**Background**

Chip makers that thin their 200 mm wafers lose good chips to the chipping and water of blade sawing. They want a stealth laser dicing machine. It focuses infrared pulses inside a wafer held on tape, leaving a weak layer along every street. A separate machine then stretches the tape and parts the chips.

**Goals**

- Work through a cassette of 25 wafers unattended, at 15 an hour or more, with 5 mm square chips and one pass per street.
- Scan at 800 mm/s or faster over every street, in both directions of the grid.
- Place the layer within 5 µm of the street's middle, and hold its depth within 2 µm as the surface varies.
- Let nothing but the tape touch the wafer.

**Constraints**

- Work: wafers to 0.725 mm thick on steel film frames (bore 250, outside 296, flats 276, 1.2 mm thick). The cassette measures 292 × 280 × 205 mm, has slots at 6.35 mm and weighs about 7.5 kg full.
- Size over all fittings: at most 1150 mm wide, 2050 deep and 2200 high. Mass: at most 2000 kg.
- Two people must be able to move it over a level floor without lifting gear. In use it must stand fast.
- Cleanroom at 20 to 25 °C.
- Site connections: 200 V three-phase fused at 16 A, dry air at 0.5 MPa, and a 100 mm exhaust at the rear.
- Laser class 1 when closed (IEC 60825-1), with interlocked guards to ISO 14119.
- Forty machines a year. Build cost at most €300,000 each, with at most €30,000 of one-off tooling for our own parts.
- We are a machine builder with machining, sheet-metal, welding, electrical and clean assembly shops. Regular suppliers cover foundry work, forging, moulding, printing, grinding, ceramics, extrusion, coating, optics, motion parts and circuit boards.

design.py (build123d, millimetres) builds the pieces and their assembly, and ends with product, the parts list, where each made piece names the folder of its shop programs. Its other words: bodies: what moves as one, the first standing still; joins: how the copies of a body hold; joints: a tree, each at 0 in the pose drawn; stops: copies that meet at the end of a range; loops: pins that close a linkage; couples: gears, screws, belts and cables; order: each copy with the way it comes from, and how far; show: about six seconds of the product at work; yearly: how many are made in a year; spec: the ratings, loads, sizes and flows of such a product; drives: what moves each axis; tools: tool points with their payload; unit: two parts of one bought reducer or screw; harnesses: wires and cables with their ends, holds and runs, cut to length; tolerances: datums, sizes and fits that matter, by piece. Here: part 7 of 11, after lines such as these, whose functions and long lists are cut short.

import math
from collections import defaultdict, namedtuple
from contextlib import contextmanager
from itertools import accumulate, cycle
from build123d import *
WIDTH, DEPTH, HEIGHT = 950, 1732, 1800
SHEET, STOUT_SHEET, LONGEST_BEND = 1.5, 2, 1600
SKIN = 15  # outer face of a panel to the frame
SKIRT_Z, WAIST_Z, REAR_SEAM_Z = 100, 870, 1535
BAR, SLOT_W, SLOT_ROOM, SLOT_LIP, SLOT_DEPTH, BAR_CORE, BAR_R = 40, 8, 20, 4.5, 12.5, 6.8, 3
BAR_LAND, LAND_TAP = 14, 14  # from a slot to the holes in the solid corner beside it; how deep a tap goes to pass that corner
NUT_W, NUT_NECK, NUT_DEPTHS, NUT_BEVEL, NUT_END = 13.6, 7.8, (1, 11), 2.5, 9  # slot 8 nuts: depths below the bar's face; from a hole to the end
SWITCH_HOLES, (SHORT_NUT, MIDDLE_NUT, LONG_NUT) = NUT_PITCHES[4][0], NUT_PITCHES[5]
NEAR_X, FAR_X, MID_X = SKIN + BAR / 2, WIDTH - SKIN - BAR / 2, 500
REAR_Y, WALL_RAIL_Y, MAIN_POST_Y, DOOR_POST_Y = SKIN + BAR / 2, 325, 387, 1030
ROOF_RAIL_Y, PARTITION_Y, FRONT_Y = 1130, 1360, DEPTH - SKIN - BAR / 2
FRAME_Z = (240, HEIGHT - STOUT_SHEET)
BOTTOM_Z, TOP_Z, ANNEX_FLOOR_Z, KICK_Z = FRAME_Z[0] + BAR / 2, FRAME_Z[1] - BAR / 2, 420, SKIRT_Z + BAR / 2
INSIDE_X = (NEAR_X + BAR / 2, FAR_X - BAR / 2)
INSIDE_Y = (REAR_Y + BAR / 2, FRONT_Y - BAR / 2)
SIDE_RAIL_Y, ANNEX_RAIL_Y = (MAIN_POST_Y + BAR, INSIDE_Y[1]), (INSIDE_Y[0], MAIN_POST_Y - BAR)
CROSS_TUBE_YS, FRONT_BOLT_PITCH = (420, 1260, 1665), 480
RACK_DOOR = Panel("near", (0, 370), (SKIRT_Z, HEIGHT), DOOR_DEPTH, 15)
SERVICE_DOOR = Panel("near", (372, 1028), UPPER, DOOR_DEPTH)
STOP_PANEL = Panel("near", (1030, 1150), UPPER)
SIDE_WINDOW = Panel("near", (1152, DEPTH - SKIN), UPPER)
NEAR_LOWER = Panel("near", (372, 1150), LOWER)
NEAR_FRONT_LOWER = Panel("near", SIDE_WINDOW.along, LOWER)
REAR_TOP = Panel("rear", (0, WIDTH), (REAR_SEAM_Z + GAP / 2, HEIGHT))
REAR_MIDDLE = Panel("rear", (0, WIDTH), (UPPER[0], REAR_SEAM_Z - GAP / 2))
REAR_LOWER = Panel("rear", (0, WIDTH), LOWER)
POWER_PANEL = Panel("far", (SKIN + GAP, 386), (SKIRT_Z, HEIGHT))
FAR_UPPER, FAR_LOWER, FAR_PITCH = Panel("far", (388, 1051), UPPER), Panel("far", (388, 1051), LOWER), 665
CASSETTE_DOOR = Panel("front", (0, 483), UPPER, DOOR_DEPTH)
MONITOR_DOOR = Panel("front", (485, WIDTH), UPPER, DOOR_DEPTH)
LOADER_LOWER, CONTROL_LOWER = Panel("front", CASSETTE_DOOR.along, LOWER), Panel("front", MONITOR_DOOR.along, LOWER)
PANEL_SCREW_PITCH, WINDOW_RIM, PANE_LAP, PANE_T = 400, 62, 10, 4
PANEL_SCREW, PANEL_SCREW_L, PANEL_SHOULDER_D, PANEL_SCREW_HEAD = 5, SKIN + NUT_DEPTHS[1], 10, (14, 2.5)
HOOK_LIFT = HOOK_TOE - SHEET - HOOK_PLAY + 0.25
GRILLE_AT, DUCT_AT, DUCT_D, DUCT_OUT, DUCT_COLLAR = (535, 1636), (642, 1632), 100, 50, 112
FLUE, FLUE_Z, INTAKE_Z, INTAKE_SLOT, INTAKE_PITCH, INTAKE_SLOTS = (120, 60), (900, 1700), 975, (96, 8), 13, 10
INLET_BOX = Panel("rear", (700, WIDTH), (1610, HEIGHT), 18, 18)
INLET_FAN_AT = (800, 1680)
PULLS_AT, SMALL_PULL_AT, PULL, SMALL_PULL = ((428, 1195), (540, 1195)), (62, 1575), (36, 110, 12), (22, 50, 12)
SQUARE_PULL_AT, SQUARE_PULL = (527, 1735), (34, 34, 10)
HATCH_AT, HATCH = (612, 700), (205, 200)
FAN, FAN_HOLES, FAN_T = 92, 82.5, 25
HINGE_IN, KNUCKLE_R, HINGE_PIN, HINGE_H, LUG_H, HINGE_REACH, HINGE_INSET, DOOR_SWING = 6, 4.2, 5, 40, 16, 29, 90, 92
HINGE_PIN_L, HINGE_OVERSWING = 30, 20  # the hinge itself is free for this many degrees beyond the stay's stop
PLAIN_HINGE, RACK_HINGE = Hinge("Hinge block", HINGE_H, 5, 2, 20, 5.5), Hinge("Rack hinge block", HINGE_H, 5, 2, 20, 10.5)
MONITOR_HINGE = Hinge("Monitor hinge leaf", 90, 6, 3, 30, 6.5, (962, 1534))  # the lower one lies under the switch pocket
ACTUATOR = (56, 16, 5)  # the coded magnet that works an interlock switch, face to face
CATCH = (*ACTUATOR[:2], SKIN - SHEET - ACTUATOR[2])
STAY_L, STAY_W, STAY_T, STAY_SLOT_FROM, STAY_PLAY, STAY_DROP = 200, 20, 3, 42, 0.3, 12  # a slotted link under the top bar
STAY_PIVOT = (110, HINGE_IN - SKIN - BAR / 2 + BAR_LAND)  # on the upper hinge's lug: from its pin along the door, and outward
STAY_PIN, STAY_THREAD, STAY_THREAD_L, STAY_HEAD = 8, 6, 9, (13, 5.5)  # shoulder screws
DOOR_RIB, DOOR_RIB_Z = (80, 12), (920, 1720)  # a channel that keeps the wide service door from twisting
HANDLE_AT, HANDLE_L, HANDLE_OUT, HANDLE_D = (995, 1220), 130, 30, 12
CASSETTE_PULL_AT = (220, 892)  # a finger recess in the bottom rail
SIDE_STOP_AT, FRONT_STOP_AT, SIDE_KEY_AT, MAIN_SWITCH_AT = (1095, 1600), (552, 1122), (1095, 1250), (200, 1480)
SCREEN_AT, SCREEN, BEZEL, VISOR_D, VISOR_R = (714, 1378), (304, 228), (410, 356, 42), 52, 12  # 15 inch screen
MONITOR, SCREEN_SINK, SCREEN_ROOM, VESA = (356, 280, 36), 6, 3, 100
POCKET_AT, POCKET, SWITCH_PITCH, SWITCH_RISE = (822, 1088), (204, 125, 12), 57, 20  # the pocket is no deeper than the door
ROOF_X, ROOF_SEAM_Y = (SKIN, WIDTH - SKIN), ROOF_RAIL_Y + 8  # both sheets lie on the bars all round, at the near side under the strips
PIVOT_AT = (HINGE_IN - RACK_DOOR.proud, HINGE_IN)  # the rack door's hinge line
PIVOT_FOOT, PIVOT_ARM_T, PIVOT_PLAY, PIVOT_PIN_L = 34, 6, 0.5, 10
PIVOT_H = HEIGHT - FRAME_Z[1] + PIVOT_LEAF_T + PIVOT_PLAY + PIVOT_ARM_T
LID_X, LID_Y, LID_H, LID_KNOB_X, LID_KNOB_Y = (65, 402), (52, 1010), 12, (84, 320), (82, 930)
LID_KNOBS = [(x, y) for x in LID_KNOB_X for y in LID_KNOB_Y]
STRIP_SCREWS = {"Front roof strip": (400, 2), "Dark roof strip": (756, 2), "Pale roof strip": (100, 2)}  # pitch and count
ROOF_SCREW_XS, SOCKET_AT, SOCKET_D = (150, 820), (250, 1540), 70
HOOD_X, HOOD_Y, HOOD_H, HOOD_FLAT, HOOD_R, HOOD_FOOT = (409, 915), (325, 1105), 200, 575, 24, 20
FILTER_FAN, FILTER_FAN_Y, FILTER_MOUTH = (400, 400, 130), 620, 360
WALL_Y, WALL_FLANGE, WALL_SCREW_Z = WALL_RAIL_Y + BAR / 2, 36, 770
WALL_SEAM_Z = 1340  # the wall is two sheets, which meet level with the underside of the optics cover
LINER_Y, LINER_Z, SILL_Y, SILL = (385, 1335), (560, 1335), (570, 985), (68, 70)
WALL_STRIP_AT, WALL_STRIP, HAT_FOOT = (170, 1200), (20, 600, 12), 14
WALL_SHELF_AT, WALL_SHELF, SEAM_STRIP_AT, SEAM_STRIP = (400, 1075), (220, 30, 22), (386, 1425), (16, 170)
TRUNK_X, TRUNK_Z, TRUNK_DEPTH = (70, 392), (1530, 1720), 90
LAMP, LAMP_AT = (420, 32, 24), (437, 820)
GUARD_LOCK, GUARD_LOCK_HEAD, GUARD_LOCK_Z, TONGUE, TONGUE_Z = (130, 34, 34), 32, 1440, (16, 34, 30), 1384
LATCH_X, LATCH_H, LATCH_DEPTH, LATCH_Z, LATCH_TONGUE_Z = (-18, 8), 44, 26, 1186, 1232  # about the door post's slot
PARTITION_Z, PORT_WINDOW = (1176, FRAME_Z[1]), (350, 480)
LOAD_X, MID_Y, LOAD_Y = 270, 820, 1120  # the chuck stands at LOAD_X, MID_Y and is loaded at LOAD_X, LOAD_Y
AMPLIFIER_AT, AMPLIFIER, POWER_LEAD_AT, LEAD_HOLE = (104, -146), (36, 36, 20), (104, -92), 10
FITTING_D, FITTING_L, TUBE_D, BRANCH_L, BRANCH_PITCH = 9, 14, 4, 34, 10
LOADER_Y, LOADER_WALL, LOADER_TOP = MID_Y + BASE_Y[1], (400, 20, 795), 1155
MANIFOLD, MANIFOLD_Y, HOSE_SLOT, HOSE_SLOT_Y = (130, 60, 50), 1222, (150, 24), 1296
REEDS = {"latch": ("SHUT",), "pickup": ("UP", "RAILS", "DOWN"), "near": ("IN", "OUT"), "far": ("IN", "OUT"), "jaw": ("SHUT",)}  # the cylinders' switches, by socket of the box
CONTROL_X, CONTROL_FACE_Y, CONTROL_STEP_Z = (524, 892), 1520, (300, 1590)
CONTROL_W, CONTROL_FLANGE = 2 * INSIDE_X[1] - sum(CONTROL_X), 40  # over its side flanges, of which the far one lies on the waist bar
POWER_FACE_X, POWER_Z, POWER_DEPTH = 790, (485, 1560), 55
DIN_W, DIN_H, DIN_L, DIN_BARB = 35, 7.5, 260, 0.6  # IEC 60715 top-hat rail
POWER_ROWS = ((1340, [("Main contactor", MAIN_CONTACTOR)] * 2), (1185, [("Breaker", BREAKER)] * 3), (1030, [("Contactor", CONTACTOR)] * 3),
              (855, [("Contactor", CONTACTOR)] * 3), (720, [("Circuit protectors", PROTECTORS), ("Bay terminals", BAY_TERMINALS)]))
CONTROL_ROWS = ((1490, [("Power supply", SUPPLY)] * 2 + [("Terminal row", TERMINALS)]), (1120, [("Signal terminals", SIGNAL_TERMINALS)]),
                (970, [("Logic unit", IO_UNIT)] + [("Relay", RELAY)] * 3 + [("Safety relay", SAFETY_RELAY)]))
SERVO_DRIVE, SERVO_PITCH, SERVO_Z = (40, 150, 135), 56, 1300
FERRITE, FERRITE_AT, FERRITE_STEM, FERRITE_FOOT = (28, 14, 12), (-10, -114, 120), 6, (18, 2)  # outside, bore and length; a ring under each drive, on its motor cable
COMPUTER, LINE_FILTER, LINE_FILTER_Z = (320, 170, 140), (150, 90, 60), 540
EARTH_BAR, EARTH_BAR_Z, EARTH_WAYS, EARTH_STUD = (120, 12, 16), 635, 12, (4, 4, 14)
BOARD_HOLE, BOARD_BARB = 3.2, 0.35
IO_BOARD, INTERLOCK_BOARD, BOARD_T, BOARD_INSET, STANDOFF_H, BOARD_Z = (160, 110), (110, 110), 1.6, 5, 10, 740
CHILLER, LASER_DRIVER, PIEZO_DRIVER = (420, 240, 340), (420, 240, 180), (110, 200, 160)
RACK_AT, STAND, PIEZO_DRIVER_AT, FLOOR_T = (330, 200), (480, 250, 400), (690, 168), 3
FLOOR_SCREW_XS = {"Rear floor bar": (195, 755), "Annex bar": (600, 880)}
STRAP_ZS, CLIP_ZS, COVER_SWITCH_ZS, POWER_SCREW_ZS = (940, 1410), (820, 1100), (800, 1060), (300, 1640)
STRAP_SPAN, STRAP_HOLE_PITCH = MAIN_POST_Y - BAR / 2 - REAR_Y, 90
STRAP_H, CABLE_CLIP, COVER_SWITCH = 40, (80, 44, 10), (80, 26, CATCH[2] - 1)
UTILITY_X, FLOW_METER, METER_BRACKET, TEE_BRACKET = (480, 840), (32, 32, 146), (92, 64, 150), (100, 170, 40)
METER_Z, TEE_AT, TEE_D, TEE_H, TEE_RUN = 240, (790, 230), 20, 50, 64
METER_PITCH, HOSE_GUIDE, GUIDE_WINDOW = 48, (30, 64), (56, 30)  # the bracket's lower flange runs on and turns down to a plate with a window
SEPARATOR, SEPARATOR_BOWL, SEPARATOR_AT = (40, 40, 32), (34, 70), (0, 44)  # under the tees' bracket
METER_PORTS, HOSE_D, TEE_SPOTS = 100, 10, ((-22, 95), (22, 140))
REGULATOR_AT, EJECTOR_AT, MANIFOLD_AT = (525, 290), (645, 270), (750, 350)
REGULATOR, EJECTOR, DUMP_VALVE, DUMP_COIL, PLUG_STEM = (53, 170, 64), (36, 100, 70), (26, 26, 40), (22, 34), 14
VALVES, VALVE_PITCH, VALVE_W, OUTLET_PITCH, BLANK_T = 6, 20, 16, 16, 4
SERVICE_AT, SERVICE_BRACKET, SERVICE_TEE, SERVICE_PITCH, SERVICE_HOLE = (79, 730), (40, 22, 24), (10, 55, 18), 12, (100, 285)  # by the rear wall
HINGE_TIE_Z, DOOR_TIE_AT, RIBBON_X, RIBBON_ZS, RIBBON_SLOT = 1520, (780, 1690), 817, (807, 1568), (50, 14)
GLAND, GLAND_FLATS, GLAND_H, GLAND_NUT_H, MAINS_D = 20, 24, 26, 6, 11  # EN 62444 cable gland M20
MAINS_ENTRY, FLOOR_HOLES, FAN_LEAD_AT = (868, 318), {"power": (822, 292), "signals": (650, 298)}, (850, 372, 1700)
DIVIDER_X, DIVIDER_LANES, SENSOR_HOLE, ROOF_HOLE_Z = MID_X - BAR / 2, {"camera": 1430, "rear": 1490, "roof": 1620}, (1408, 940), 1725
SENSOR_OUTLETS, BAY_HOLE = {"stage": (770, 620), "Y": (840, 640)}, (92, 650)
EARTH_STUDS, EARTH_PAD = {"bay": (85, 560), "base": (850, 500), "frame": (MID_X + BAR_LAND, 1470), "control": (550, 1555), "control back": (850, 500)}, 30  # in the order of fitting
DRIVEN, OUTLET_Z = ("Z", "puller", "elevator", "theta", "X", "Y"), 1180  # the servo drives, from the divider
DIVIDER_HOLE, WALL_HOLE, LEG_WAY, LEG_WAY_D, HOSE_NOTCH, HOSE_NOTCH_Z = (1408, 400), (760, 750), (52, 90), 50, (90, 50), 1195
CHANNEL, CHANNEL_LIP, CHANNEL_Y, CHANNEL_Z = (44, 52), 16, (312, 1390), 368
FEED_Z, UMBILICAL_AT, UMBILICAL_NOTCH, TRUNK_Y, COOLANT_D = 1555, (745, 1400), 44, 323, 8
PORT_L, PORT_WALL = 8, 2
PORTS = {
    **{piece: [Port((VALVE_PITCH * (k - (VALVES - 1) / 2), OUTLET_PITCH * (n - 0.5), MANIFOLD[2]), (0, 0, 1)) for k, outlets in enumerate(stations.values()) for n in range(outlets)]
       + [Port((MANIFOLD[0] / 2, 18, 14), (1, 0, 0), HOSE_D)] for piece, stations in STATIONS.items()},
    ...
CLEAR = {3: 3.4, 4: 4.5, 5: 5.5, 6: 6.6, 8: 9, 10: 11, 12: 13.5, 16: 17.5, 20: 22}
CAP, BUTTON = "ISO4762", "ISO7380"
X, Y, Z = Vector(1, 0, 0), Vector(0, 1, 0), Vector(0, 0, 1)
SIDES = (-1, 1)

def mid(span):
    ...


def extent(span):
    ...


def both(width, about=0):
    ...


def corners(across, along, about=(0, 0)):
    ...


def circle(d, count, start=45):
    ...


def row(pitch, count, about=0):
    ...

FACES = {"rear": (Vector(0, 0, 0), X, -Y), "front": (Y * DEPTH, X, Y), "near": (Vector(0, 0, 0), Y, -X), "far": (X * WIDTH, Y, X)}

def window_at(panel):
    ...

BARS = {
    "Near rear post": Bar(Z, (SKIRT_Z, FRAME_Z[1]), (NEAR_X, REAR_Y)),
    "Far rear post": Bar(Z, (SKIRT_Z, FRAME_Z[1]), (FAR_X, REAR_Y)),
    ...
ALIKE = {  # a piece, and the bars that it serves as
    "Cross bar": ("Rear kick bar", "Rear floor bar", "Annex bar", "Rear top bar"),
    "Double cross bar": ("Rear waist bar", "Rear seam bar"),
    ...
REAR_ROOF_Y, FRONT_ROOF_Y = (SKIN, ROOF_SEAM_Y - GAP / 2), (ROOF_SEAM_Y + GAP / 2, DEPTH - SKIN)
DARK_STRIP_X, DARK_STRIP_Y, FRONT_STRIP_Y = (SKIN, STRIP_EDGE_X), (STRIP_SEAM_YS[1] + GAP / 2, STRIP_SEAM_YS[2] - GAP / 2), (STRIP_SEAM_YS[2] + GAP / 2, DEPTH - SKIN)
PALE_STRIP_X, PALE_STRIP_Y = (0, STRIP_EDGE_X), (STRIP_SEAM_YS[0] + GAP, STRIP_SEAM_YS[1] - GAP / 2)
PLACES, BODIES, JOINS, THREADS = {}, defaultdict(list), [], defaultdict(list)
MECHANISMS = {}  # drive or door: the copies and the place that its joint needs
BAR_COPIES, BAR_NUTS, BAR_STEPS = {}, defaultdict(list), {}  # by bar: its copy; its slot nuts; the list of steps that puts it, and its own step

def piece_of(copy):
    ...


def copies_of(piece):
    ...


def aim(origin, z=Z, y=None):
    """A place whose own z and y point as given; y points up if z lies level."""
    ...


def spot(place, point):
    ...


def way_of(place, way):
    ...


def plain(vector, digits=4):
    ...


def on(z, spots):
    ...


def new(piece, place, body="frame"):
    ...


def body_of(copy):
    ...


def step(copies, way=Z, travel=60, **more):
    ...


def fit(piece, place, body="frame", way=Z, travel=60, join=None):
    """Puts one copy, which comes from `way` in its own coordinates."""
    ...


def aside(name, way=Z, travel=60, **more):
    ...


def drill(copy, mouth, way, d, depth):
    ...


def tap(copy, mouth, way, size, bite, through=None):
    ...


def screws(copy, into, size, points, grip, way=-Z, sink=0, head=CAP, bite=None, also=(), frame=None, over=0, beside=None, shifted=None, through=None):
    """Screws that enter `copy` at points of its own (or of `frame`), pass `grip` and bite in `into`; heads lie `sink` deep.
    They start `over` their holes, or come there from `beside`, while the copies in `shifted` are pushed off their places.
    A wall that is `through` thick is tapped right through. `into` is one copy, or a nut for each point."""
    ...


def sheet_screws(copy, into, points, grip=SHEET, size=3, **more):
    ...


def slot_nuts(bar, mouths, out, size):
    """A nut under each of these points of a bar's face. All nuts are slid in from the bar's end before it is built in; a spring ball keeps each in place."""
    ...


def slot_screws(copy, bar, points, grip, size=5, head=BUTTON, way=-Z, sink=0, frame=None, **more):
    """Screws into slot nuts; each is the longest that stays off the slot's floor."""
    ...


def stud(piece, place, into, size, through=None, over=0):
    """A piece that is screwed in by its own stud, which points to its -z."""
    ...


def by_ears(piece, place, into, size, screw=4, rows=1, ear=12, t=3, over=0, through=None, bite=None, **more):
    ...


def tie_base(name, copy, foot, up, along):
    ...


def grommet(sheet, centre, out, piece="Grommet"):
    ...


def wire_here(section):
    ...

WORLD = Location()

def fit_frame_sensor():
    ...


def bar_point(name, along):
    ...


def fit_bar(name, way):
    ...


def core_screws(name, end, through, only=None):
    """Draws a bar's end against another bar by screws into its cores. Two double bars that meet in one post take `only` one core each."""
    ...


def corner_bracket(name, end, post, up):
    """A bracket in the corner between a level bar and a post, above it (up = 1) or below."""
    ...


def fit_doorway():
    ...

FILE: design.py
def build_frame():
    for side, out, tube in (("Near", -X, "Chassis side tube-1"), ("Far", X, "Chassis side tube-2")):
        rear, main, front = (f"{side} {post} post" for post in ("rear", "main", "front"))
        top, waist, bottom, floor = (f"{side} {bar} bar" for bar in ("top", "waist", "bottom", "floor"))
        with aside(f"{side.lower()} side frame", out, 100):
            for name in (main, waist, bottom, front, top, rear, floor):
                fit_bar(name, out)
            for name, end, through in ((waist, 0, main), (bottom, 0, main), (bottom, 1, front), (top, 0, rear), (top, 1, front), (main, 1, top)):
                core_screws(name, end, through)
            core_screws(waist, 1, front, only=0)
            for end, post in enumerate((rear, main)):
                if side == "Near":
                    core_screws(floor, end, post)
                else:
                    corner_bracket(floor, end, post, 1)
            if side == "Near":
                fit_bar("Door post", out)
                for end, through in enumerate((waist, top)):
                    core_screws("Door post", end, through)
                fit_doorway()
            else:
                liner = fit("Side liner", aim((INSIDE_X[1], mid(LINER_Y), mid(LINER_Z)), -X))
                face_x = INSIDE_X[1] - SHEET
                slot_screws(liner, waist, [(face_x, y, WAIST_Z + BAR / 2) for y in (mid(LINER_Y), LINER_Y[1] - BAR)], SHEET, way=X, frame=WORLD)
                slot_screws(liner, main, [(face_x, MAIN_POST_Y + BAR / 2, z) for z in (LINER_Z[0] + BAR, LINER_Z[1] - BAR)], SHEET, way=X, frame=WORLD)
        screws(BAR_COPIES[bottom], tube, 8, [bar_point(bottom, y) + Z * BAR / 2 for y in both(960, mid(SIDE_RAIL_Y))], BAR, sink=SLOT_DEPTH, frame=WORLD)
    with aside("partition", Y, DEPTH - PARTITION_Y + BAR):
        post_between("Inner post", "Partition bottom bar", "Partition top bar")
        divider = fit("Divider", Pos(MID_X - BAR / 2, PARTITION_Y, WAIST_Z), way=-X)
        slot_screws(divider, "Inner post", [(-SHEET, 0, z) for z in (-400, 800)], SHEET, way=X)
        face = aim((LOAD_X, PARTITION_Y - BAR / 2, mid(PARTITION_Z)), -Y)
        partition = fit("Partition", face)
        slot_screws(partition, "Partition top bar", [(u, TOP_Z - mid(PARTITION_Z), SHEET) for u in both(LONG_NUT)], SHEET)
        slot_screws(partition, "Inner post", [(MID_X - LOAD_X, v, SHEET) for v in (-270, 150)], SHEET)
        fit("Partition window", face, way=-Z, join=(partition, "glue"))  # foam tape
    fasten_bar("Partition bottom bar", "bottom bar", 0)
    fasten_bar("Partition top bar", "top bar", 0)
    fit_frame_sensor()
    cross_bar("Roof bar", Z, "top bar", 0)
    fit_bar("Front bottom bar", Y)
    screws("Front bottom bar-1", "Chassis cross tube-3", 8, [bar_point("Front bottom bar", x) + Z * BAR / 2 for x in both(FRONT_BOLT_PITCH, WIDTH / 2)], BAR, sink=SLOT_DEPTH, frame=WORLD)
    with aside("front frame", Y):
        post_between("Middle post", "Front waist bar", "Front top bar")
    for end, side in enumerate(("Near", "Far")):
        core_screws("Front waist bar", end, f"{side} front post", only=1)
    fasten_bar("Front top bar", "front post", -1)
    slot_screws(divider, "Middle post", [(-SHEET, FRONT_Y - PARTITION_Y, z) for z in (250, 800)], SHEET, way=X)

    with aside("rear wall", -Y, 60):
        wall, upper = [fit(piece, Pos(WIDTH / 2, WALL_Y, FRAME_Z[0])) for piece in ("Rear wall", "Upper rear wall")]
        flue = fit("Exhaust trunk", aim((DUCT_AT[0], WALL_Y - FLUE[1], mid(FLUE_Z)), -Y))
        JOINS.extend([flue, sheet, "weld"] for sheet in (wall, upper))
        fit("Exhaust duct", aim((DUCT_AT[0], WALL_Y - FLUE[1], DUCT_AT[1]), -Y), join=(flue, "weld"))
        strip = fit("Wall stiffener", aim((WALL_STRIP_AT[0], WALL_Y + SHEET, WALL_STRIP_AT[1]), Y))
        JOINS.extend([strip, sheet, "weld"] for sheet in (wall, upper))
        trunk = fit("Cable trunk", aim((mid(TRUNK_X), WALL_Y + SHEET, mid(TRUNK_Z)), Y))
        sheet_screws(trunk, upper, on(SHEET, corners(extent(TRUNK_X) - 60, extent(TRUNK_Z) + HAT_FOOT + 3)))
        seam = fit("Seam strip", aim((SEAM_STRIP_AT[0], WALL_Y + SHEET, SEAM_STRIP_AT[1]), Y))
        sheet_screws(seam, upper, [(0, v, SHEET) for v in both(SEAM_STRIP[1] - SEAM_STRIP[0])])
        fit("Hose rest", aim((WALL_SHELF_AT[0], WALL_Y + SHEET, WALL_SHELF_AT[1]), Y), join=(wall, "weld"))
    for post, x, way, top_z, over in (("Near main post", INSIDE_X[0] + SHEET, -X, TRUNK_Z[0] - BAR, 0), ("Far main post", INSIDE_X[1] - SHEET, X, TRUNK_Z[1] - BAR, 200)):
        for sheet, zs in ((wall, [WALL_SCREW_Z]), (upper, [top_z])):
            slot_screws(sheet, post, [(x, MAIN_POST_Y - BAR / 2, z) for z in zs], SHEET, way=way, frame=WORLD, over=over, beside=Y * TRUNK_DEPTH)
    for name, way, into, up in (
            ("Wall top bar", Z, "top bar", 0), ("Annex bar", -Z, "floor bar", 0), ("Rear kick bar", -Y, "rear post", 0), ("Rear floor bar", -Y, "rear post", -1),
            ("Rear waist bar", -Y, "rear post", 0), ("Rear seam bar", -Y, "rear post", 0), ("Rear top bar", -Y, "rear post", -1)):
        cross_bar(name, way, into, up)


def wall_at(z):
    return "Rear wall-1" if z < WALL_SEAM_Z else "Upper rear wall-1"


def post_between(name, low, high):
    fit_bar(name, Y)
    for end, through in enumerate((low, high)):
        fit_bar(through, Y)
        core_screws(name, end, through)


def cross_bar(name, way, into, up):
    fit_bar(name, way)
    fasten_bar(name, into, up)


def fasten_bar(name, into, up):
    for end, side in enumerate(("Near", "Far")):
        if up and (name, side) != ("Rear floor bar", "Far"):  # the far floor bar hangs from brackets, and leaves the post's core free
            corner_bracket(name, end, f"{side} {into}", up)
        else:
            core_screws(name, end, f"{side} {into}")


def din_row(plate, place, devices):
    """A rail on a plate with its devices side by side, from the left."""
    rail = fit("DIN rail", place)
    sheet_screws(rail, plate, [(u, 0, 1) for u in both(DIN_L - 30)], 1, 4)
    gap = (DIN_L - sum(device.w for _, device in devices)) / (len(devices) + 1)
    u = gap - DIN_L / 2
    for piece, device in devices:
        fit(piece, place * Pos(u + device.w / 2, 0), travel=20, join=(rail, "snap"))
        u += device.w + gap


DRIVE_X = dict(zip(DRIVEN, row(SERVO_PITCH, len(DRIVEN), mid(CONTROL_X))))
OUTLETS = {"bench": (DRIVE_X["Z"], OUTLET_Z), "loader": (DRIVE_X["puller"] + SERVO_PITCH / 2, OUTLET_Z), "stage": (DRIVE_X["theta"] + SERVO_PITCH / 2, OUTLET_Z),
           "Y": (DRIVE_X["Y"], OUTLET_Z), "feed": (mid(CONTROL_X), FEED_Z)}  # grommets in the control plate


def earth_stud(name, into, out, face, through=None, over=0):
    """It stands on an upright face that lies `face` from the origin."""
    along, z = EARTH_STUDS[name]
    stud("Earth stud", aim((face, along, z) if out.X else (along, face, z), out), into, EARTH_STUD[0], through, over)


def build_services():
    floor_z = ANNEX_FLOOR_Z + BAR / 2
    floor = fit("Annex floor", Pos(WIDTH / 2, 0, floor_z), way=-Y, travel=WALL_Y)
    for bar in ("Rear floor bar", "Annex bar"):
        slot_screws(floor, bar, [(x - WIDTH / 2, BARS[bar].at[0], FLOOR_T) for x in FLOOR_SCREW_XS[bar]], FLOOR_T)
    rack = Pos(*RACK_AT, floor_z + FLOOR_T)
    by_ears("Chiller", rack, floor, CHILLER, 5)
    stand = fit("Driver stand", rack, travel=STAND[2])
    screws(stand, floor, 5, [(x, 0, FLOOR_T) for x in both(STAND[0] + 28)], FLOOR_T, head=BUTTON)
    by_ears("Laser driver", rack * Pos(0, 0, STAND[2]), stand, LASER_DRIVER, 5)
    by_ears("Focus controller", Pos(*PIEZO_DRIVER_AT, floor_z + FLOOR_T), floor, PIEZO_DRIVER)
    for x, y in FLOOR_HOLES.values():
        grommet(floor, (x, y, floor_z + FLOOR_T), Z, "Floor grommet")
    drill(floor, (*MAINS_ENTRY, floor_z), Z, GLAND + 0.5, FLOOR_T)
    fit("Cable gland", aim((*MAINS_ENTRY, floor_z), -Z), travel=15)
    fit("Gland nut", Pos(*MAINS_ENTRY, floor_z + FLOOR_T), travel=15)

    bay_y = mid((INSIDE_Y[0], WALL_Y))
    plate = fit("Power plate", Pos(POWER_FACE_X, bay_y, mid(POWER_Z)), way=X, travel=200)
    foot_x = POWER_FACE_X + POWER_DEPTH / 2
    for bar, z in (("Rear waist bar", WAIST_Z - BAR / 2), ("Rear seam bar", REAR_SEAM_Z - BAR / 2)):
        slot_screws(plate, bar, [(foot_x, INSIDE_Y[0] + STOUT_SHEET, z)], STOUT_SHEET, way=-Y, frame=WORLD)
    for z in both(960, mid(POWER_Z)):
        sheet_screws(plate, wall_at(z), [(foot_x, WALL_Y - STOUT_SHEET, z)], STOUT_SHEET, way=Y, frame=WORLD)
    for z, devices in POWER_ROWS:
        din_row(plate, aim((POWER_FACE_X, bay_y, z), X), devices)
    by_ears("Line filter", aim((POWER_FACE_X, bay_y, LINE_FILTER_Z), X), plate, LINE_FILTER)
    by_ears("Earth bar", aim((POWER_FACE_X, bay_y, EARTH_BAR_Z), X), plate, EARTH_BAR)
    earth_stud("bay", plate, X, POWER_FACE_X)
    grommet(plate, (POWER_FACE_X, *BAY_HOLE), X)
    outside, main_y = FAR_X + BAR / 2, MAIN_POST_Y - BAR / 2
    for z in STRAP_ZS:
        strap = fit("Bay strap", aim((outside, REAR_Y + STRAP_SPAN / 2, z), X))
        for post, u in zip(("Far rear post", "Far main post"), both(STRAP_SPAN)):
            slot_screws(strap, post, [(u, 0, STOUT_SHEET)], STOUT_SHEET)
    with aside("main isolator", X, 100):
        bracket = fit("Isolator bracket", aim((outside, REAR_Y + STRAP_SPAN / 2, MAIN_SWITCH_AT[1]), X))
        fit_button("Isolator handle", aim((outside + FLOOR_T, *MAIN_SWITCH_AT), X), "frame", "Isolator switch", "main switch", "Isolator knob", FLOOR_T)
    for post, u in zip(("Far rear post", "Far main post"), both(STRAP_SPAN)):
        slot_screws(bracket, post, [(u, 0, FLOOR_T)], FLOOR_T)
    for z in CLIP_ZS:
        slot_screws(fit("Cable keeper", aim((outside, main_y, z), X)), "Far main post", [(0, 0, SHEET)], SHEET)
    for z in COVER_SWITCH_ZS:
        switch = fit("Cover switch", aim((outside, REAR_Y, z), X, Y))
        slot_screws(switch, "Far rear post", [(u, 0, COVER_SWITCH[2]) for u in both(SWITCH_HOLES)], COVER_SWITCH[2], 4, CAP, sink=4.5)

    plate = fit("Utility plate", aim((mid(UTILITY_X), INSIDE_Y[0], mid((KICK_Z, ANNEX_FLOOR_Z))), Y), travel=30)
    for bar, v in zip(("Rear kick bar", "Rear floor bar"), both(ANNEX_FLOOR_Z - KICK_Z)):
        slot_screws(plate, bar, [(u, v, STOUT_SHEET) for u in both(LONG_NUT)], STOUT_SHEET, beside=-Z * v / 2)
    face_y = INSIDE_Y[0] + STOUT_SHEET
    for piece, size, (x, z), up in (("Filter regulator", REGULATOR, REGULATOR_AT, Z), ("Vacuum ejector", EJECTOR, EJECTOR_AT, Z), ("Table valve manifold", MANIFOLD, MANIFOLD_AT, -Z)):
        by_ears(piece, aim((x, face_y, z), Y, up), plate, size, over=size[2] * (size is MANIFOLD))
    bracket = fit("Tee bracket", Pos(TEE_AT[0], face_y, TEE_AT[1]), way=Y)
    sheet_screws(bracket, plate, [(x, FLOOR_T, 12 - TEE_BRACKET[2]) for x in both(TEE_BRACKET[0] - 30)], FLOOR_T, 4, way=-Y)
    for (x, y), turn in zip(TEE_SPOTS, (180, 0)):
        stud("Air tee", PLACES[bracket] * Pos(x, y) * Rot(0, 0, turn), bracket, 6)
    fit("Dump valve", PLACES["Air tee-1"] * aim((TEE_RUN / 2, 0, TEE_H), X), travel=PLUG_STEM + 2, join=("Air tee-1", "press"))
    stud("Mist separator", PLACES[bracket] * aim((*SEPARATOR_AT, -FLOOR_T), -Z, Y), bracket, 6)
    bracket = fit("Meter bracket", Pos(FAR_X - 4 - METER_PITCH / 2, INSIDE_Y[0], METER_Z), way=X, travel=100)
    slot_screws(bracket, "Far rear post", [(4 + METER_PITCH / 2, STOUT_SHEET, z) for z in both(MIDDLE_NUT)], STOUT_SHEET, way=-Y)
    for x in both(METER_PITCH)[::-1]:
        meter = fit("Flow meter", PLACES[bracket] * Pos(x, METER_BRACKET[1] / 2 + 6), way=Y)
        for side in SIDES:
            screws(bracket, meter, 5, [(0, 0, side * METER_BRACKET[2] / 2)], STOUT_SHEET, -Z * side, head=BUTTON, frame=PLACES[meter])
    channel = fit("Cable channel", Pos(MID_X + BAR / 2, mid(CHANNEL_Y), CHANNEL_Z), way=Y, travel=extent(CHANNEL_Y))
    slot_screws(channel, "Inner post", [(SHEET, PARTITION_Y - mid(CHANNEL_Y), z) for z in both(SHORT_NUT, mid((CHANNEL_LIP, CHANNEL[1])))], SHEET, way=-X)
    with aside("service tees", path=[plain(Y * 15 + X * 5), plain(Z * 300), plain(Y * 120), plain(-X * 160)]):
        bracket = fit("Service bracket", Pos(SERVICE_AT[0], WALL_Y + SHEET, SERVICE_AT[1]))
        for x in row(SERVICE_PITCH, 3):
            stud("Service tee", PLACES[bracket] * aim((x, SERVICE_BRACKET[1] - 9, 0), -Z, Y), bracket, 5)
    sheet_screws(bracket, "Rear wall-1", [(x, STOUT_SHEET, SERVICE_BRACKET[2] - 8) for x in both(SERVICE_BRACKET[0] - 20)], STOUT_SHEET, way=-Y)
    for x, z in (WALL_HOLE, UMBILICAL_AT, FAN_LEAD_AT[::2], SERVICE_HOLE):
        grommet(wall_at(z), (x, WALL_Y + SHEET, z), Y)
    for y, z in (DIVIDER_HOLE, SENSOR_HOLE, (DIVIDER_LANES["roof"], ROOF_HOLE_Z)):
        grommet("Divider-1", (DIVIDER_X, y, z), X)
    earth_stud("base", "Base-1", Y, LOADER_Y)
    earth_stud("frame", "Middle post-1", -Y, INSIDE_Y[1], LAND_TAP)

    middle = mid(CONTROL_X)
    plate = fit("Control plate", Pos(middle, PARTITION_Y + BAR / 2, 0), way=Y, travel=100)
    for bar, z in (("Partition bottom bar", BOTTOM_Z), ("Partition top bar", TOP_Z)):
        slot_screws(plate, bar, [(x, STOUT_SHEET, z) for x in both(LONG_NUT)], STOUT_SHEET, way=-Y)
    slot_screws(plate, "Far waist bar", [(INSIDE_X[1] - STOUT_SHEET, CONTROL_FACE_Y - CONTROL_FLANGE + 12, WAIST_Z + BAR / 2)], STOUT_SHEET, way=X, frame=WORLD,
                beside=Z * 100 - Y * CONTROL_FLANGE)
    by_ears("Computer", Pos(middle, CONTROL_FACE_Y - 45, CONTROL_STEP_Z[1]), plate, COMPUTER, way=Y)
    for z, devices in CONTROL_ROWS:
        din_row(plate, aim((middle, CONTROL_FACE_Y, z), Y), devices)
    for x, z in (*OUTLETS.values(), *SENSOR_OUTLETS.values()):
        grommet(plate, (x, CONTROL_FACE_Y, z), Y)
    earth_stud("control", plate, Y, CONTROL_FACE_Y)
    earth_stud("control back", plate, -Y, CONTROL_FACE_Y - STOUT_SHEET, over=CONTROL_FLANGE)
    for x in DRIVE_X.values():
        drive = fit("Servo drive", aim((x, CONTROL_FACE_Y, SERVO_Z), Y))
        sheet_screws(drive, plate, [(0, v, 3) for v in both(SERVO_DRIVE[1] + 12)], 3, 4)
        fit("Ferrite ring", PLACES[drive] * Pos(FERRITE_AT), travel=40, join=(drive, "glue"))
    for piece, size, x, count in (("Valve board", IO_BOARD, middle + 75, 3), ("Interlock board", INTERLOCK_BOARD, middle - 90, 2)):
        place, (width, height) = aim((x, CONTROL_FACE_Y, BOARD_Z), Y), [side - 2 * BOARD_INSET for side in size]
        posts = [stud("Board spacer", place * Pos(u, v), plate, 3) for u in row(width / (count - 1), count) for v in both(height)]
        board = fit(piece, place * Pos(0, 0, STANDOFF_H))
        for post in posts:
            drill(board, spot(PLACES[post], Z * (STANDOFF_H + BOARD_T)), -Y, BOARD_HOLE, BOARD_T)
            JOINS.append([board, post, "snap"])
    tie_base("hinge post", BAR_COPIES["Far front post"], (INSIDE_X[1], FRONT_Y, HINGE_TIE_Z), -X, Z)
    wire_here("cabinet")


def on_face(panel, along, z):
    """The place of something that stands on a panel's outer face."""
    origin, run, out = FACES[panel.face]
    return aim(origin + run * along + Z * z + out * panel.proud, out)


def panel_place(panel):
    return on_face(panel, mid(panel.along), mid(panel.z))


def fit_button(piece, place, body, block="Contact block", cap_body=None, cap="Stop button", t=SHEET):
    parts = [new(piece, place, body)] + ([new(cap, place, cap_body)] if cap_body else [])
    step(parts, way_of(place, Z))
    fit(block, place * Pos(0, 0, -t), body, -Z)


@contextmanager
def hung_panel(piece, panel, fixings, hook=None):
    """A panel with its fittings. It bears on its flanges, hooks into a slot of the bar `hook`, and is screwed to the frame at {bar: places}."""
    out, put = FACES[panel.face][2], []
    lift = Z * math.copysign(1, mid(panel.z) - BARS[hook].at[1]) if hook else None
    with aside(f"{piece.lower()} {len(copies_of(piece)) + 1}", out, 100, **({"path": [plain(lift * HOOK_LIFT), plain(out * 100)]} if hook else {})):
        copy = fit(piece, panel_place(panel))
        if hook:
            fit("Hook rail", aim(on_face(panel, mid(panel.along), slot_height(panel, hook)).position, out, lift), way=-Z, join=(copy, "weld"))
        yield copy
    for bar, places in fixings.items():
        for place in (on_face(panel, *at) for at in places):
            nut, = slot_nuts(bar, [place.position - out * SKIN], out, PANEL_SCREW)
            drill(copy, place.position, -out, CLEAR[PANEL_SHOULDER_D], SHEET)
            tap(nut, place.position - out * (SKIN + NUT_DEPTHS[0]), -out, PANEL_SCREW, extent(NUT_DEPTHS), extent(NUT_DEPTHS))
            put.append(new("Panel screw", place))
    step(put, out, PANEL_SCREW_L + 2)


def fit_actuator(guard, place):
    """It is bonded inside a door or panel, so that it can't be taken off to cheat the switch (ISO 14119)."""
    return fit("Switch actuator", place * Pos(0, 0, -SHEET - ACTUATOR[2]), body_of(guard), -Z, join=(guard, "glue"))


def slot_height(panel, bar):
    """Of the slot that a panel covers in the bar at its upper or lower edge."""
    return BARS[bar].at[1] + (0 if BARS[bar].wide is None else math.copysign(BAR / 2, mid(panel.z) - BARS[bar].at[1]))


def on_bar(panel, bar, count=1):
    return {bar: [(along, slot_height(panel, bar)) for along in row(PANEL_SCREW_PITCH, count, mid(panel.along))]}


@contextmanager
def hung_door(piece, panel, body, edge, post, catch_bar, catch_at, hinge=PLAIN_HINGE):
    """A door on two lift-off hinges at its first (0) or last (1) edge. It is hung while open, shuts on an interlock switch and opens against a stay."""
    _, run, out = FACES[panel.face]
    inward = run * (-1 if edge else 1)
    turn, hinges = inward.cross(out), []
    for z in hinge.zs or both(extent(panel.z) - 2 * HINGE_INSET, mid(panel.z)):
        pivot = on_face(panel, panel.along[edge], z).position + (inward - out) * HINGE_IN
        hinges.append(fit(hinge.piece, aim(pivot, turn, out), way=Y))
        fit("Hinge pin", Pos(pivot + Z * (hinge.h / 2 + LUG_H - 2 - HINGE_PIN_L)), travel=HINGE_PIN_L, join=(hinges[-1], "press"))
        slot_screws(hinges[-1], post, [(HINGE_REACH, KNUCKLE_R, v) for v in row(hinge.pitch, hinge.count)], KNUCKLE_R + SKIN - HINGE_IN + panel.proud, hinge.screw, CAP, -Y, hinge.sink)
    seat = on_face(panel, *catch_at) * Pos(0, 0, -SKIN)
    packers = [fit("Door switch packer", seat * Pos(0, 0, -panel.proud))] if panel.proud else []
    switch = fit("Door switch", seat)
    slot_screws(switch, catch_bar, [(u, 0, CATCH[2]) for u in both(SWITCH_HOLES)], CATCH[2] + panel.proud, 4, CAP, sink=5, also=packers)
    with aside(body, turn={"at": plain(pivot), "axis": plain(turn), "angle": 90}, path=[plain(Z * LUG_H), plain(-inward * SKIN), plain(out * 120)]):
        copy = fit(piece, panel_place(panel), body)
        lugs = [fit(lug, Pos(0, 0, (hinge.h + LUG_H) / 2) * PLACES[leaf], body, -Y, join=(copy, "weld"))
                for lug, leaf in zip(("Hinge lug", "Hinge lug" if hinge.zs else "Stay lug"), hinges)]
        if hinge.zs:  # its upper hinge lies well below the stay
            lugs.append(fit("Stay lug", aim((pivot.X, pivot.Y, panel.z[1] - HINGE_INSET + (HINGE_H + LUG_H) / 2), turn, out), body, -Y, join=(copy, "weld")))
        actuator = fit_actuator(copy, on_face(panel, *catch_at))
        yield copy
        stay, slot = fit_stay(lugs[-1], panel.proud)
    pin = new("Stay pin", aim(slot + Z * STAY_DROP, -Z))
    step([pin], path=[plain(-Z * (STAY_THREAD_L + STAY_DROP + 2)), plain(-out * 60)])
    tap("Near top bar-1" if panel.face == "near" else "Front top bar-1", PLACES[pin].position, Z, STAY_THREAD, STAY_THREAD_L, LAND_TAP)
    MECHANISMS[body] = {"hinge": hinges[0], "shut": (actuator, switch), "open": (stay, pin)}


def fit_stay(lug, proud):
    """It is screwed to the door on the bench. Its pin stands under the top bar, one stay's length from where the pivot lies when the door is open."""
    swung, pin_y = Vector(*STAY_PIVOT).rotate(Axis.Z, DOOR_SWING), STAY_PIVOT[1] - proud
    pin_x = round(swung.X + math.sqrt(STAY_L ** 2 - (swung.Y - pin_y) ** 2), 1)
    eye, slot = [spot(PLACES[lug], at) + Z * LUG_H / 2 for at in (STAY_PIVOT, (pin_x, pin_y))]
    stay = fit("Door stay", Plane(origin=eye, x_dir=slot - eye, z_dir=Z).location, f"{body_of(lug)} stay", travel=STAY_W)
    fit("Stay pivot", Pos(eye), body_of(lug), travel=STAY_THREAD_L + STAY_T + 2)
    tap(lug, eye, -Z, STAY_THREAD, STAY_THREAD_L, LUG_H)
    return stay, slot


def fit_handle(door, panel, at):
    handle = fit("Door handle", on_face(panel, *at), body_of(door))
    screws(door, handle, 5, [(0, v, -SHEET) for v in both(HANDLE_L)], SHEET, Z, head=BUTTON, frame=PLACES[handle])


def build_roof():
    top, t = Pos(0, 0, FRAME_Z[1]), STOUT_SHEET
    with aside("rear roof"):
        roof = fit("Rear roof", top)
        for x, y in LID_KNOBS:
            fit("Clinch nut", top * aim((x, y, 0), -Z), join=(roof, "press"))
        by_ears("Room lamp", top * aim((*LAMP_AT, 0), -Z, X), roof, LAMP)
        grommet(roof, (*FAN_LEAD_AT[:2], HEIGHT), Z)
    slot_screws(roof, "Rear top bar", [(x, REAR_Y, t) for x in ROOF_SCREW_XS], t)
    slot_screws(roof, "Far top bar", [(FAR_X, mid(ANNEX_RAIL_Y), t)], t)
    front = fit("Front roof", top * Pos(mid(ROOF_X), mid(FRONT_ROOF_Y)))
    for bar, y in (("Partition top bar", PARTITION_Y), ("Front top bar", FRONT_Y)):
        slot_screws(front, bar, [(ROOF_SCREW_XS[1], y, t)], t, frame=top)  # the strip clamps its near edge
    top = Pos(0, 0, HEIGHT)
    for piece, xs, ys, sheet in (("Front roof strip", DARK_STRIP_X, FRONT_STRIP_Y, front), ("Dark roof strip", DARK_STRIP_X, DARK_STRIP_Y, roof),
                                 ("Pale roof strip", PALE_STRIP_X, PALE_STRIP_Y, roof)):
        strip = fit(piece, top * Pos(mid(xs), mid(ys)))
        slot_screws(strip, "Near top bar", [(NEAR_X - mid(xs), y, t) for y in row(*STRIP_SCREWS[piece])], 2 * t, also=[sheet])
    fit("Roof lid", top * Pos(mid(LID_X), mid(LID_Y), LID_H))
    for x, y in LID_KNOBS:
        fit("Lid knob", top * Pos(x, y, LID_H))
    drill(front, (*SOCKET_AT, HEIGHT), -Z, 2 * LEAD_HOLE, t)
    sheet_screws(fit("Lamp socket", top * Pos(*SOCKET_AT)), front, on(4, circle(SOCKET_D - 16, 3, 90)), 4, 4)
    by_ears("Filter fan", top * Pos(mid(HOOD_X), FILTER_FAN_Y), roof, FILTER_FAN, rows=2)
    wire_here("roof")
    with aside("hood", Z, HOOD_H):
        hood = fit("Hood", top * Pos(mid(HOOD_X), HOOD_Y[0]))
        for side in SIDES:
            fit("Hood side", PLACES[hood] * Pos(side * (extent(HOOD_X) - SHEET) / 2, 0), way=X * side, join=(hood, "weld"))
    for bar, y in zip(ALIKE["Roof bar"], (ROOF_RAIL_Y, WALL_RAIL_Y)):
        sheet_screws(hood, BAR_COPIES[bar], [(x, y - 14, HEIGHT + SHEET) for x in both(extent(HOOD_X) - 110, mid(HOOD_X))], SHEET + t, 4, also=[roof], frame=WORLD)

def build_doors():
    with hung_panel("Stop panel", STOP_PANEL, on_bar(STOP_PANEL, "Near waist bar") | on_bar(STOP_PANEL, "Near top bar")):
        fit_button("Stop button collar", on_face(STOP_PANEL, *SIDE_STOP_AT), "frame", cap_body="side stop")
        fit_button("Key switch", on_face(STOP_PANEL, *SIDE_KEY_AT), "frame")
    with hung_door("Service door", SERVICE_DOOR, "service door", 0, "Near main post", "Near top bar", (HANDLE_AT[0] - 35, TOP_Z)) as door:
        for z in (TONGUE_Z, LATCH_TONGUE_Z):
            fit("Lock tongue", Pos(SHEET, DOOR_POST_Y - BAR - GUARD_LOCK[2] / 2, z), "service door", X, join=(door, "weld"))
        rib_y = SERVICE_DOOR.along[0] + HINGE_IN + STAY_PIVOT[0]
        fit("Door rib", aim((SHEET, rib_y, mid(DOOR_RIB_Z)), X), "service door", join=(door, "weld"))
        fit_handle(door, SERVICE_DOOR, HANDLE_AT)
    with hung_door("Rack door", RACK_DOOR, "rack door", 0, "Near rear post", "Near floor bar", (200, ANNEX_FLOOR_Z), RACK_HINGE) as door:
        fit("Pivot leaf", Pos(0, 0, HEIGHT), "rack door", join=(door, "weld"))
    with aside("door pivot"):
        bracket = fit("Pivot bracket", Pos(NEAR_X, REAR_Y, FRAME_Z[1]))
        fit("Pivot pin", Pos(*PIVOT_AT, FRAME_Z[1] + PIVOT_H - PIVOT_PIN_L), travel=PIVOT_PIN_L + 2, join=(bracket, "press"))
    screws(bracket, "Near rear post-1", 8, [(0, 0, PIVOT_H)], PIVOT_H, sink=7.5, bite=10)
    with hung_door("Cassette door", CASSETTE_DOOR, "cassette door", 0, "Near front post", "Front top bar", (MID_X - 60, TOP_Z)) as door:
        fit("Cassette door window", on_face(CASSETTE_DOOR, *window_at(CASSETTE_DOOR)) * Pos(0, 0, -SHEET), "cassette door", -Z, join=(door, "glue"))  # foam tape
        fit("Small flush pull", on_face(CASSETTE_DOOR, *CASSETTE_PULL_AT) * Rot(0, 0, 90), "cassette door", join=(door, "snap"))
    body = "monitor door"
    with hung_door("Monitor door", MONITOR_DOOR, body, 1, "Far front post", "Front top bar", (MID_X + 50, TOP_Z), MONITOR_HINGE) as door:
        screen, pocket = on_face(MONITOR_DOOR, *SCREEN_AT), on_face(MONITOR_DOOR, *POCKET_AT) * Pos(0, 0, -POCKET[2])
        fit("Monitor housing", screen * Pos(0, 0, BEZEL[2]), body, join=(door, "weld"))
        fit("Switch pocket", pocket * aim((0, 0, -SHEET), -Z), body, join=(door, "weld"))
        monitor = new("Monitor", screen, body)
        step([monitor, new("Monitor screen", screen * Pos(0, 0, MONITOR[2] - SCREEN_SINK), body)], Y)
        sheet_screws(door, monitor, on(-SHEET, corners(VESA, VESA)), size=4, way=Z, frame=screen)
        visor = fit("Monitor visor", screen * Pos(0, (BEZEL[1] + VISOR_D) / 2 + 1), body)
        screws(door, visor, 5, [(u, 0, -SHEET) for u in both(BEZEL[0] - 130)], SHEET, Z, head=BUTTON, frame=PLACES[visor])
        key, lamp, button = [pocket * Pos(u, SWITCH_RISE) for u in row(SWITCH_PITCH, 3)]
        fit_button("Start key switch", key, body, cap_body="start key", cap="Start key")
        fit_button("Pilot lamp", lamp, body)
        fit_button("Push button", button, body)
        fit_button("Stop button collar", on_face(MONITOR_DOOR, *FRONT_STOP_AT), body, cap_body="front stop")
        fit("Square flush pull", on_face(MONITOR_DOOR, *SQUARE_PULL_AT), body, join=(door, "snap"))
        tie_base("door", door, (DOOR_TIE_AT[0], DEPTH - SHEET, DOOR_TIE_AT[1]), -Y, -X)


def build_covers():
    for piece, panel, screwed, hook in (
            ("Near lower panel", NEAR_LOWER, "Near bottom bar", "Near waist bar"),
            ("Near front lower panel", NEAR_FRONT_LOWER, "Near bottom bar", "Near waist bar"),
            ("Rear lower panel", REAR_LOWER, "Rear kick bar", "Rear waist bar"),
            *((piece, panel._replace(along=[y + shift for y in panel.along]), screwed, "Far waist bar") for shift in (0, FAR_PITCH) for piece, panel, screwed in (
                ("Far lower panel", FAR_LOWER, "Far bottom bar"), ("Far upper panel", FAR_UPPER, "Far top bar"))),
            ("Loader lower panel", LOADER_LOWER, "Front bottom bar", "Front waist bar")):
        with hung_panel(piece, panel, on_bar(panel, screwed, 2 if panel is REAR_LOWER else 1), hook):
            pass
    with hung_panel("Control lower panel", CONTROL_LOWER, on_bar(CONTROL_LOWER, "Front bottom bar"), "Front waist bar") as copy:
        sheet_screws(fit("Hatch", on_face(CONTROL_LOWER, *HATCH_AT)), copy, on(SHEET, corners(HATCH[0] - 18, HATCH[1] - 18)))
    posts = {post: [(y, z) for z in POWER_SCREW_ZS] for post, y in (("Far rear post", REAR_Y), ("Far main post", REAR_Y + STRAP_SPAN))}
    with hung_panel("Power panel", POWER_PANEL, posts) as copy:
        for z in COVER_SWITCH_ZS:
            fit_actuator(copy, on_face(POWER_PANEL, REAR_Y, z) * Rot(0, 0, 90))
    with hung_panel("Rear middle panel", REAR_MIDDLE, on_bar(REAR_MIDDLE, "Rear seam bar"), "Rear waist bar") as copy:
        for at in PULLS_AT:
            fit("Flush pull", on_face(REAR_MIDDLE, *at), join=(copy, "snap"))
    fixings = on_bar(REAR_TOP, "Rear seam bar") | on_bar(REAR_TOP, "Rear top bar", 2)  # it slides straight on, over the exhaust duct
    with hung_panel("Rear top panel", REAR_TOP, fixings) as copy:
        fit("Inlet box", panel_place(INLET_BOX), join=(copy, "weld"))
        fit("Small flush pull", on_face(REAR_TOP, *SMALL_PULL_AT), join=(copy, "snap"))
        for at in (GRILLE_AT, INLET_FAN_AT):
            fan = fit("Fan", on_face(REAR_TOP, *at) * aim((0, 0, -SHEET), -Z))
            screws(fan, copy, 3, on(FAN_T, circle(math.hypot(FAN_HOLES, FAN_HOLES), 2)), FAN_T, sink=FAN_T - 4, bite=2)
    fit("Duct collar", on_face(REAR_TOP, *DUCT_AT), join=(copy, "glue"))
    with hung_panel("Side window frame", SIDE_WINDOW, on_bar(SIDE_WINDOW, "Near top bar"), "Near waist bar") as copy:
        fit("Side window", PLACES[copy] * Pos(0, 0, -SHEET), way=-Z, join=(copy, "glue"))  # foam tape



HARNESSES = []
Line = namedtuple("Line", "kind d cores", defaults=((),))  # cores: net and colour, pin by pin
PHASES = (("U", "brown"), ("V", "black"), ("W", "grey"), ("PE", "green-yellow"))
POWER_CABLE, BRAKE_CABLE = Line("4x0.5 screened chain cable 600 V", 6.2, PHASES), Line("6x0.5 screened cable 600 V", 7.2, PHASES + (("BRAKE+", "red"), ("BRAKE-", "blue")))
ENCODER_CABLE = Line("4x0.14 screened twisted chain cable", 4.3, (("5V", "red"), ("0V", "black"), ("DATA+", "white"), ("DATA-", "blue")))
PIEZO_CABLE = Line("4x0.14 screened chain cable", 4.3, (("DRIVE", "red"), ("RETURN", "black"), ("PROBE", "white"), ("TARGET", "blue")))
TUBE, CLEAR_TUBE = Line("white PU hose 4x2.5", TUBE_D), Line("clear PU hose 4x2.5", TUBE_D)
VACUUM_HOSE, AIR_HOSE = Line("black PU hose 6x4", 6), Line("blue PU hose 10x6.5", HOSE_D)
MOTOR_AMPS = {"X": 3.5, "Y": 2.8, "theta": 2.2, "Z": 0.9, "elevator": 0.9, "puller": 0.9}
DRIVE_TAILS = {"power": 245, "encoder": 222, "scale": 240}
SERVICE_TUBE, COOLANT_HOSE, LASER_CABLE = Line("black PU hose 4x2.5", TUBE_D), Line("black PU hose 8x5", COOLANT_D), Line("laser head cable", 8)
WIRE_D, WIRE_COLOURS = {0.14: 1.1, 0.25: 1.3, 0.5: 1.9, 0.75: 2.4, 1.5: 3, 2.5: 3.7}, {"PE": "green-yellow"}
CORE_COLOURS, JACKET = ("white", "brown", "green", "yellow", "grey", "pink", "blue", "red", "black", "violet"), 0.6  # DIN 47100
USB_CABLE, VIDEO_CABLE, NETWORK_CABLE, RIBBON = Line("USB chain cable", 4), Line("HDMI cable", 5), Line("grey Cat6 patch cable", 4), Line("ribbon 30-way", 1)
COAX = Line("RG174 coax", 2.8)
THREE_PHASE, TWO_PHASE, EARTH = ("L1", "L2", "L3"), ("L1", "L2"), ("PE",)
MAINS_CABLE = Line("4x2.5 grey mains cable 600 V", MAINS_D, tuple(zip(THREE_PHASE + EARTH, ("red", "white", "black", "green-yellow"))))
DEVICES = {piece: device for _, devices in POWER_ROWS + CONTROL_ROWS for piece, device in devices}
ABOVE, BELOW = 1, -1

# The 24 V side. One supply serves monitor, fans and focus controller, the other boards, logic unit, relays and contactor coils.
GND = "GND"
LOAD_24V, CONTROL_24V = ("+24V_LOAD", GND), ("+24V_IN", GND)
LOGIC_24V, FAN_24V = ("+24V_LOGIC", GND), ("+24V_FANS", GND)  # behind fuse terminals: all cores under 0.5 mm2 hang on these or on a board's fuse
FUSES = {"logic supply": 1.6, "bay": 1}  # amps, in the first of these groups' signal terminals
LOADER_VALVES, TABLE_VALVES = ([f"{name}_VALVE{k + 1}" for k in range(count)] for name, count in (("LOADER", VALVES), ("TABLE", VALVES - 2)))
EJECTORS = {f"{name} ejector": [f"{name.upper()}_{net}" for net in ("SUCK", "BLOW", "VACUUM")] for name in ("Chuck", "Cup")}
SENSORS = ["Y_MINUS", "Y_PLUS", "X_MINUS", "X_PLUS", "FRAME"]
OUTPUTS = [*LOADER_VALVES, *TABLE_VALVES, *(net for nets in EJECTORS.values() for net in nets[:2]), "LAMP_RELAY", "READY_LAMP"]
INPUTS = [*(nets[2] for nets in EJECTORS.values()), "START", "KEY", *SENSORS]
STOP_SWITCHES = ("Front stop", "Side stop", "Lower cover", "Upper cover")
DOOR_SWITCHES = ("Safety contacts", "Monitor door", "Rack door", "Cassette door", "Service door", "Guard lock")  # the safety relay's contacts come first
STOP_LOOP = {channel: [f"STOP_{channel}{k}" for k in range(len(STOP_SWITCHES) + 1)] for channel in "AB"}
DOOR_LOOP = {channel: ["+24V", *(f"DOOR_{channel}{k + 1}" for k in range(len(DOOR_SWITCHES)))] for channel in "AB"}


def in_series(loop, names):
    """Each switch closes pins 1 and 2 for channel A, and 3 and 4 for channel B."""
    return {name: [loop[channel][k + onward] for channel in "AB" for onward in (0, 1)] for k, name in enumerate(names)}


PLUGS = {  # the nets of each board's connectors, from J1 on
    "Valve board": {
        "24V in": CONTROL_24V, "I/O card": ["+24V"] + [f"PC_{name}" for name in OUTPUTS + INPUTS] + [GND] * 4,
        "Loader valves": ("+24V", *LOADER_VALVES), "Table valves": ("+24V", *TABLE_VALVES), **{name: ("+24V", *nets, GND) for name, nets in EJECTORS.items()},
        "Lamp relay": ("+24V", "LAMP_RELAY"), "Operator panel": ("+24V", "READY_LAMP", "START", "KEY", GND),
        **{name: ("+24V", name, GND) for name in SENSORS}},
    "Interlock board": {
        "24V in": CONTROL_24V, "Safety relay": [STOP_LOOP[channel][k] for channel in "BA" for k in (-1, 0)],
        **in_series(STOP_LOOP, STOP_SWITCHES), **in_series(DOOR_LOOP, DOOR_SWITCHES),
        "Service key": [DOOR_LOOP[channel][k] for channel in "AB" for k in (1, 3)],
        "Laser release": ("LASER_OUT", None, "LASER_BACK"), "Chiller": ("COOLANT", "LASER_BACK"), "Shutter feed": ("SAFE_24V", GND), "Air release": ("SAFE_24V", GND),
        "Drive enable": (DOOR_LOOP["A"][-1], DOOR_LOOP["B"][-1], GND), "Status": (DOOR_LOOP["A"][1], DOOR_LOOP["A"][-1], DOOR_LOOP["B"][-1])},
}
WAYS = {  # the signal terminals, from the monitor door's hinge side; the ways of one supply are bridged
    "monitor": LOAD_24V, "power head": ("POWER+", "POWER-"), "logic supply": LOGIC_24V, "control supply": CONTROL_24V, "valve supply": CONTROL_24V,
    "interlock supply": CONTROL_24V, "safety supply": CONTROL_24V + CONTROL_24V[:1] * 2, "lamp supply": CONTROL_24V, "lock supply": CONTROL_24V,
    "tower": ("TOWER_RED", "TOWER_AMBER", "TOWER_GREEN", GND), "lamp": ("LAMP+", "LAMP-"), "lock": ("UNLOCK+", "UNLOCK-"),
    "focus": LOAD_24V, "bay": (*FAN_24V, "COIL_A", "COIL_B", "RESET", "RESET_BACK"), "shutter": ("SHUTTER+", "SHUTTER-", *LOGIC_24V, "SHUTTER_SHUT", "SHUTTER_OPEN"),
}
REED_NETS = {name: [f"{name.upper()}_{state}" for state in states] for name, states in REEDS.items()}
FIRST_WAY = dict(zip(WAYS, accumulate(map(len, WAYS.values()), initial=0)))


def drive_of(axis):
    return f"Servo drive-{DRIVEN.index(axis) + 1}"


def unit_port(copy, number):
    foot, out, _ = PORTS[piece_of(copy)][number]
    return copy, Vector(foot) + Vector(out) * PORT_L, out
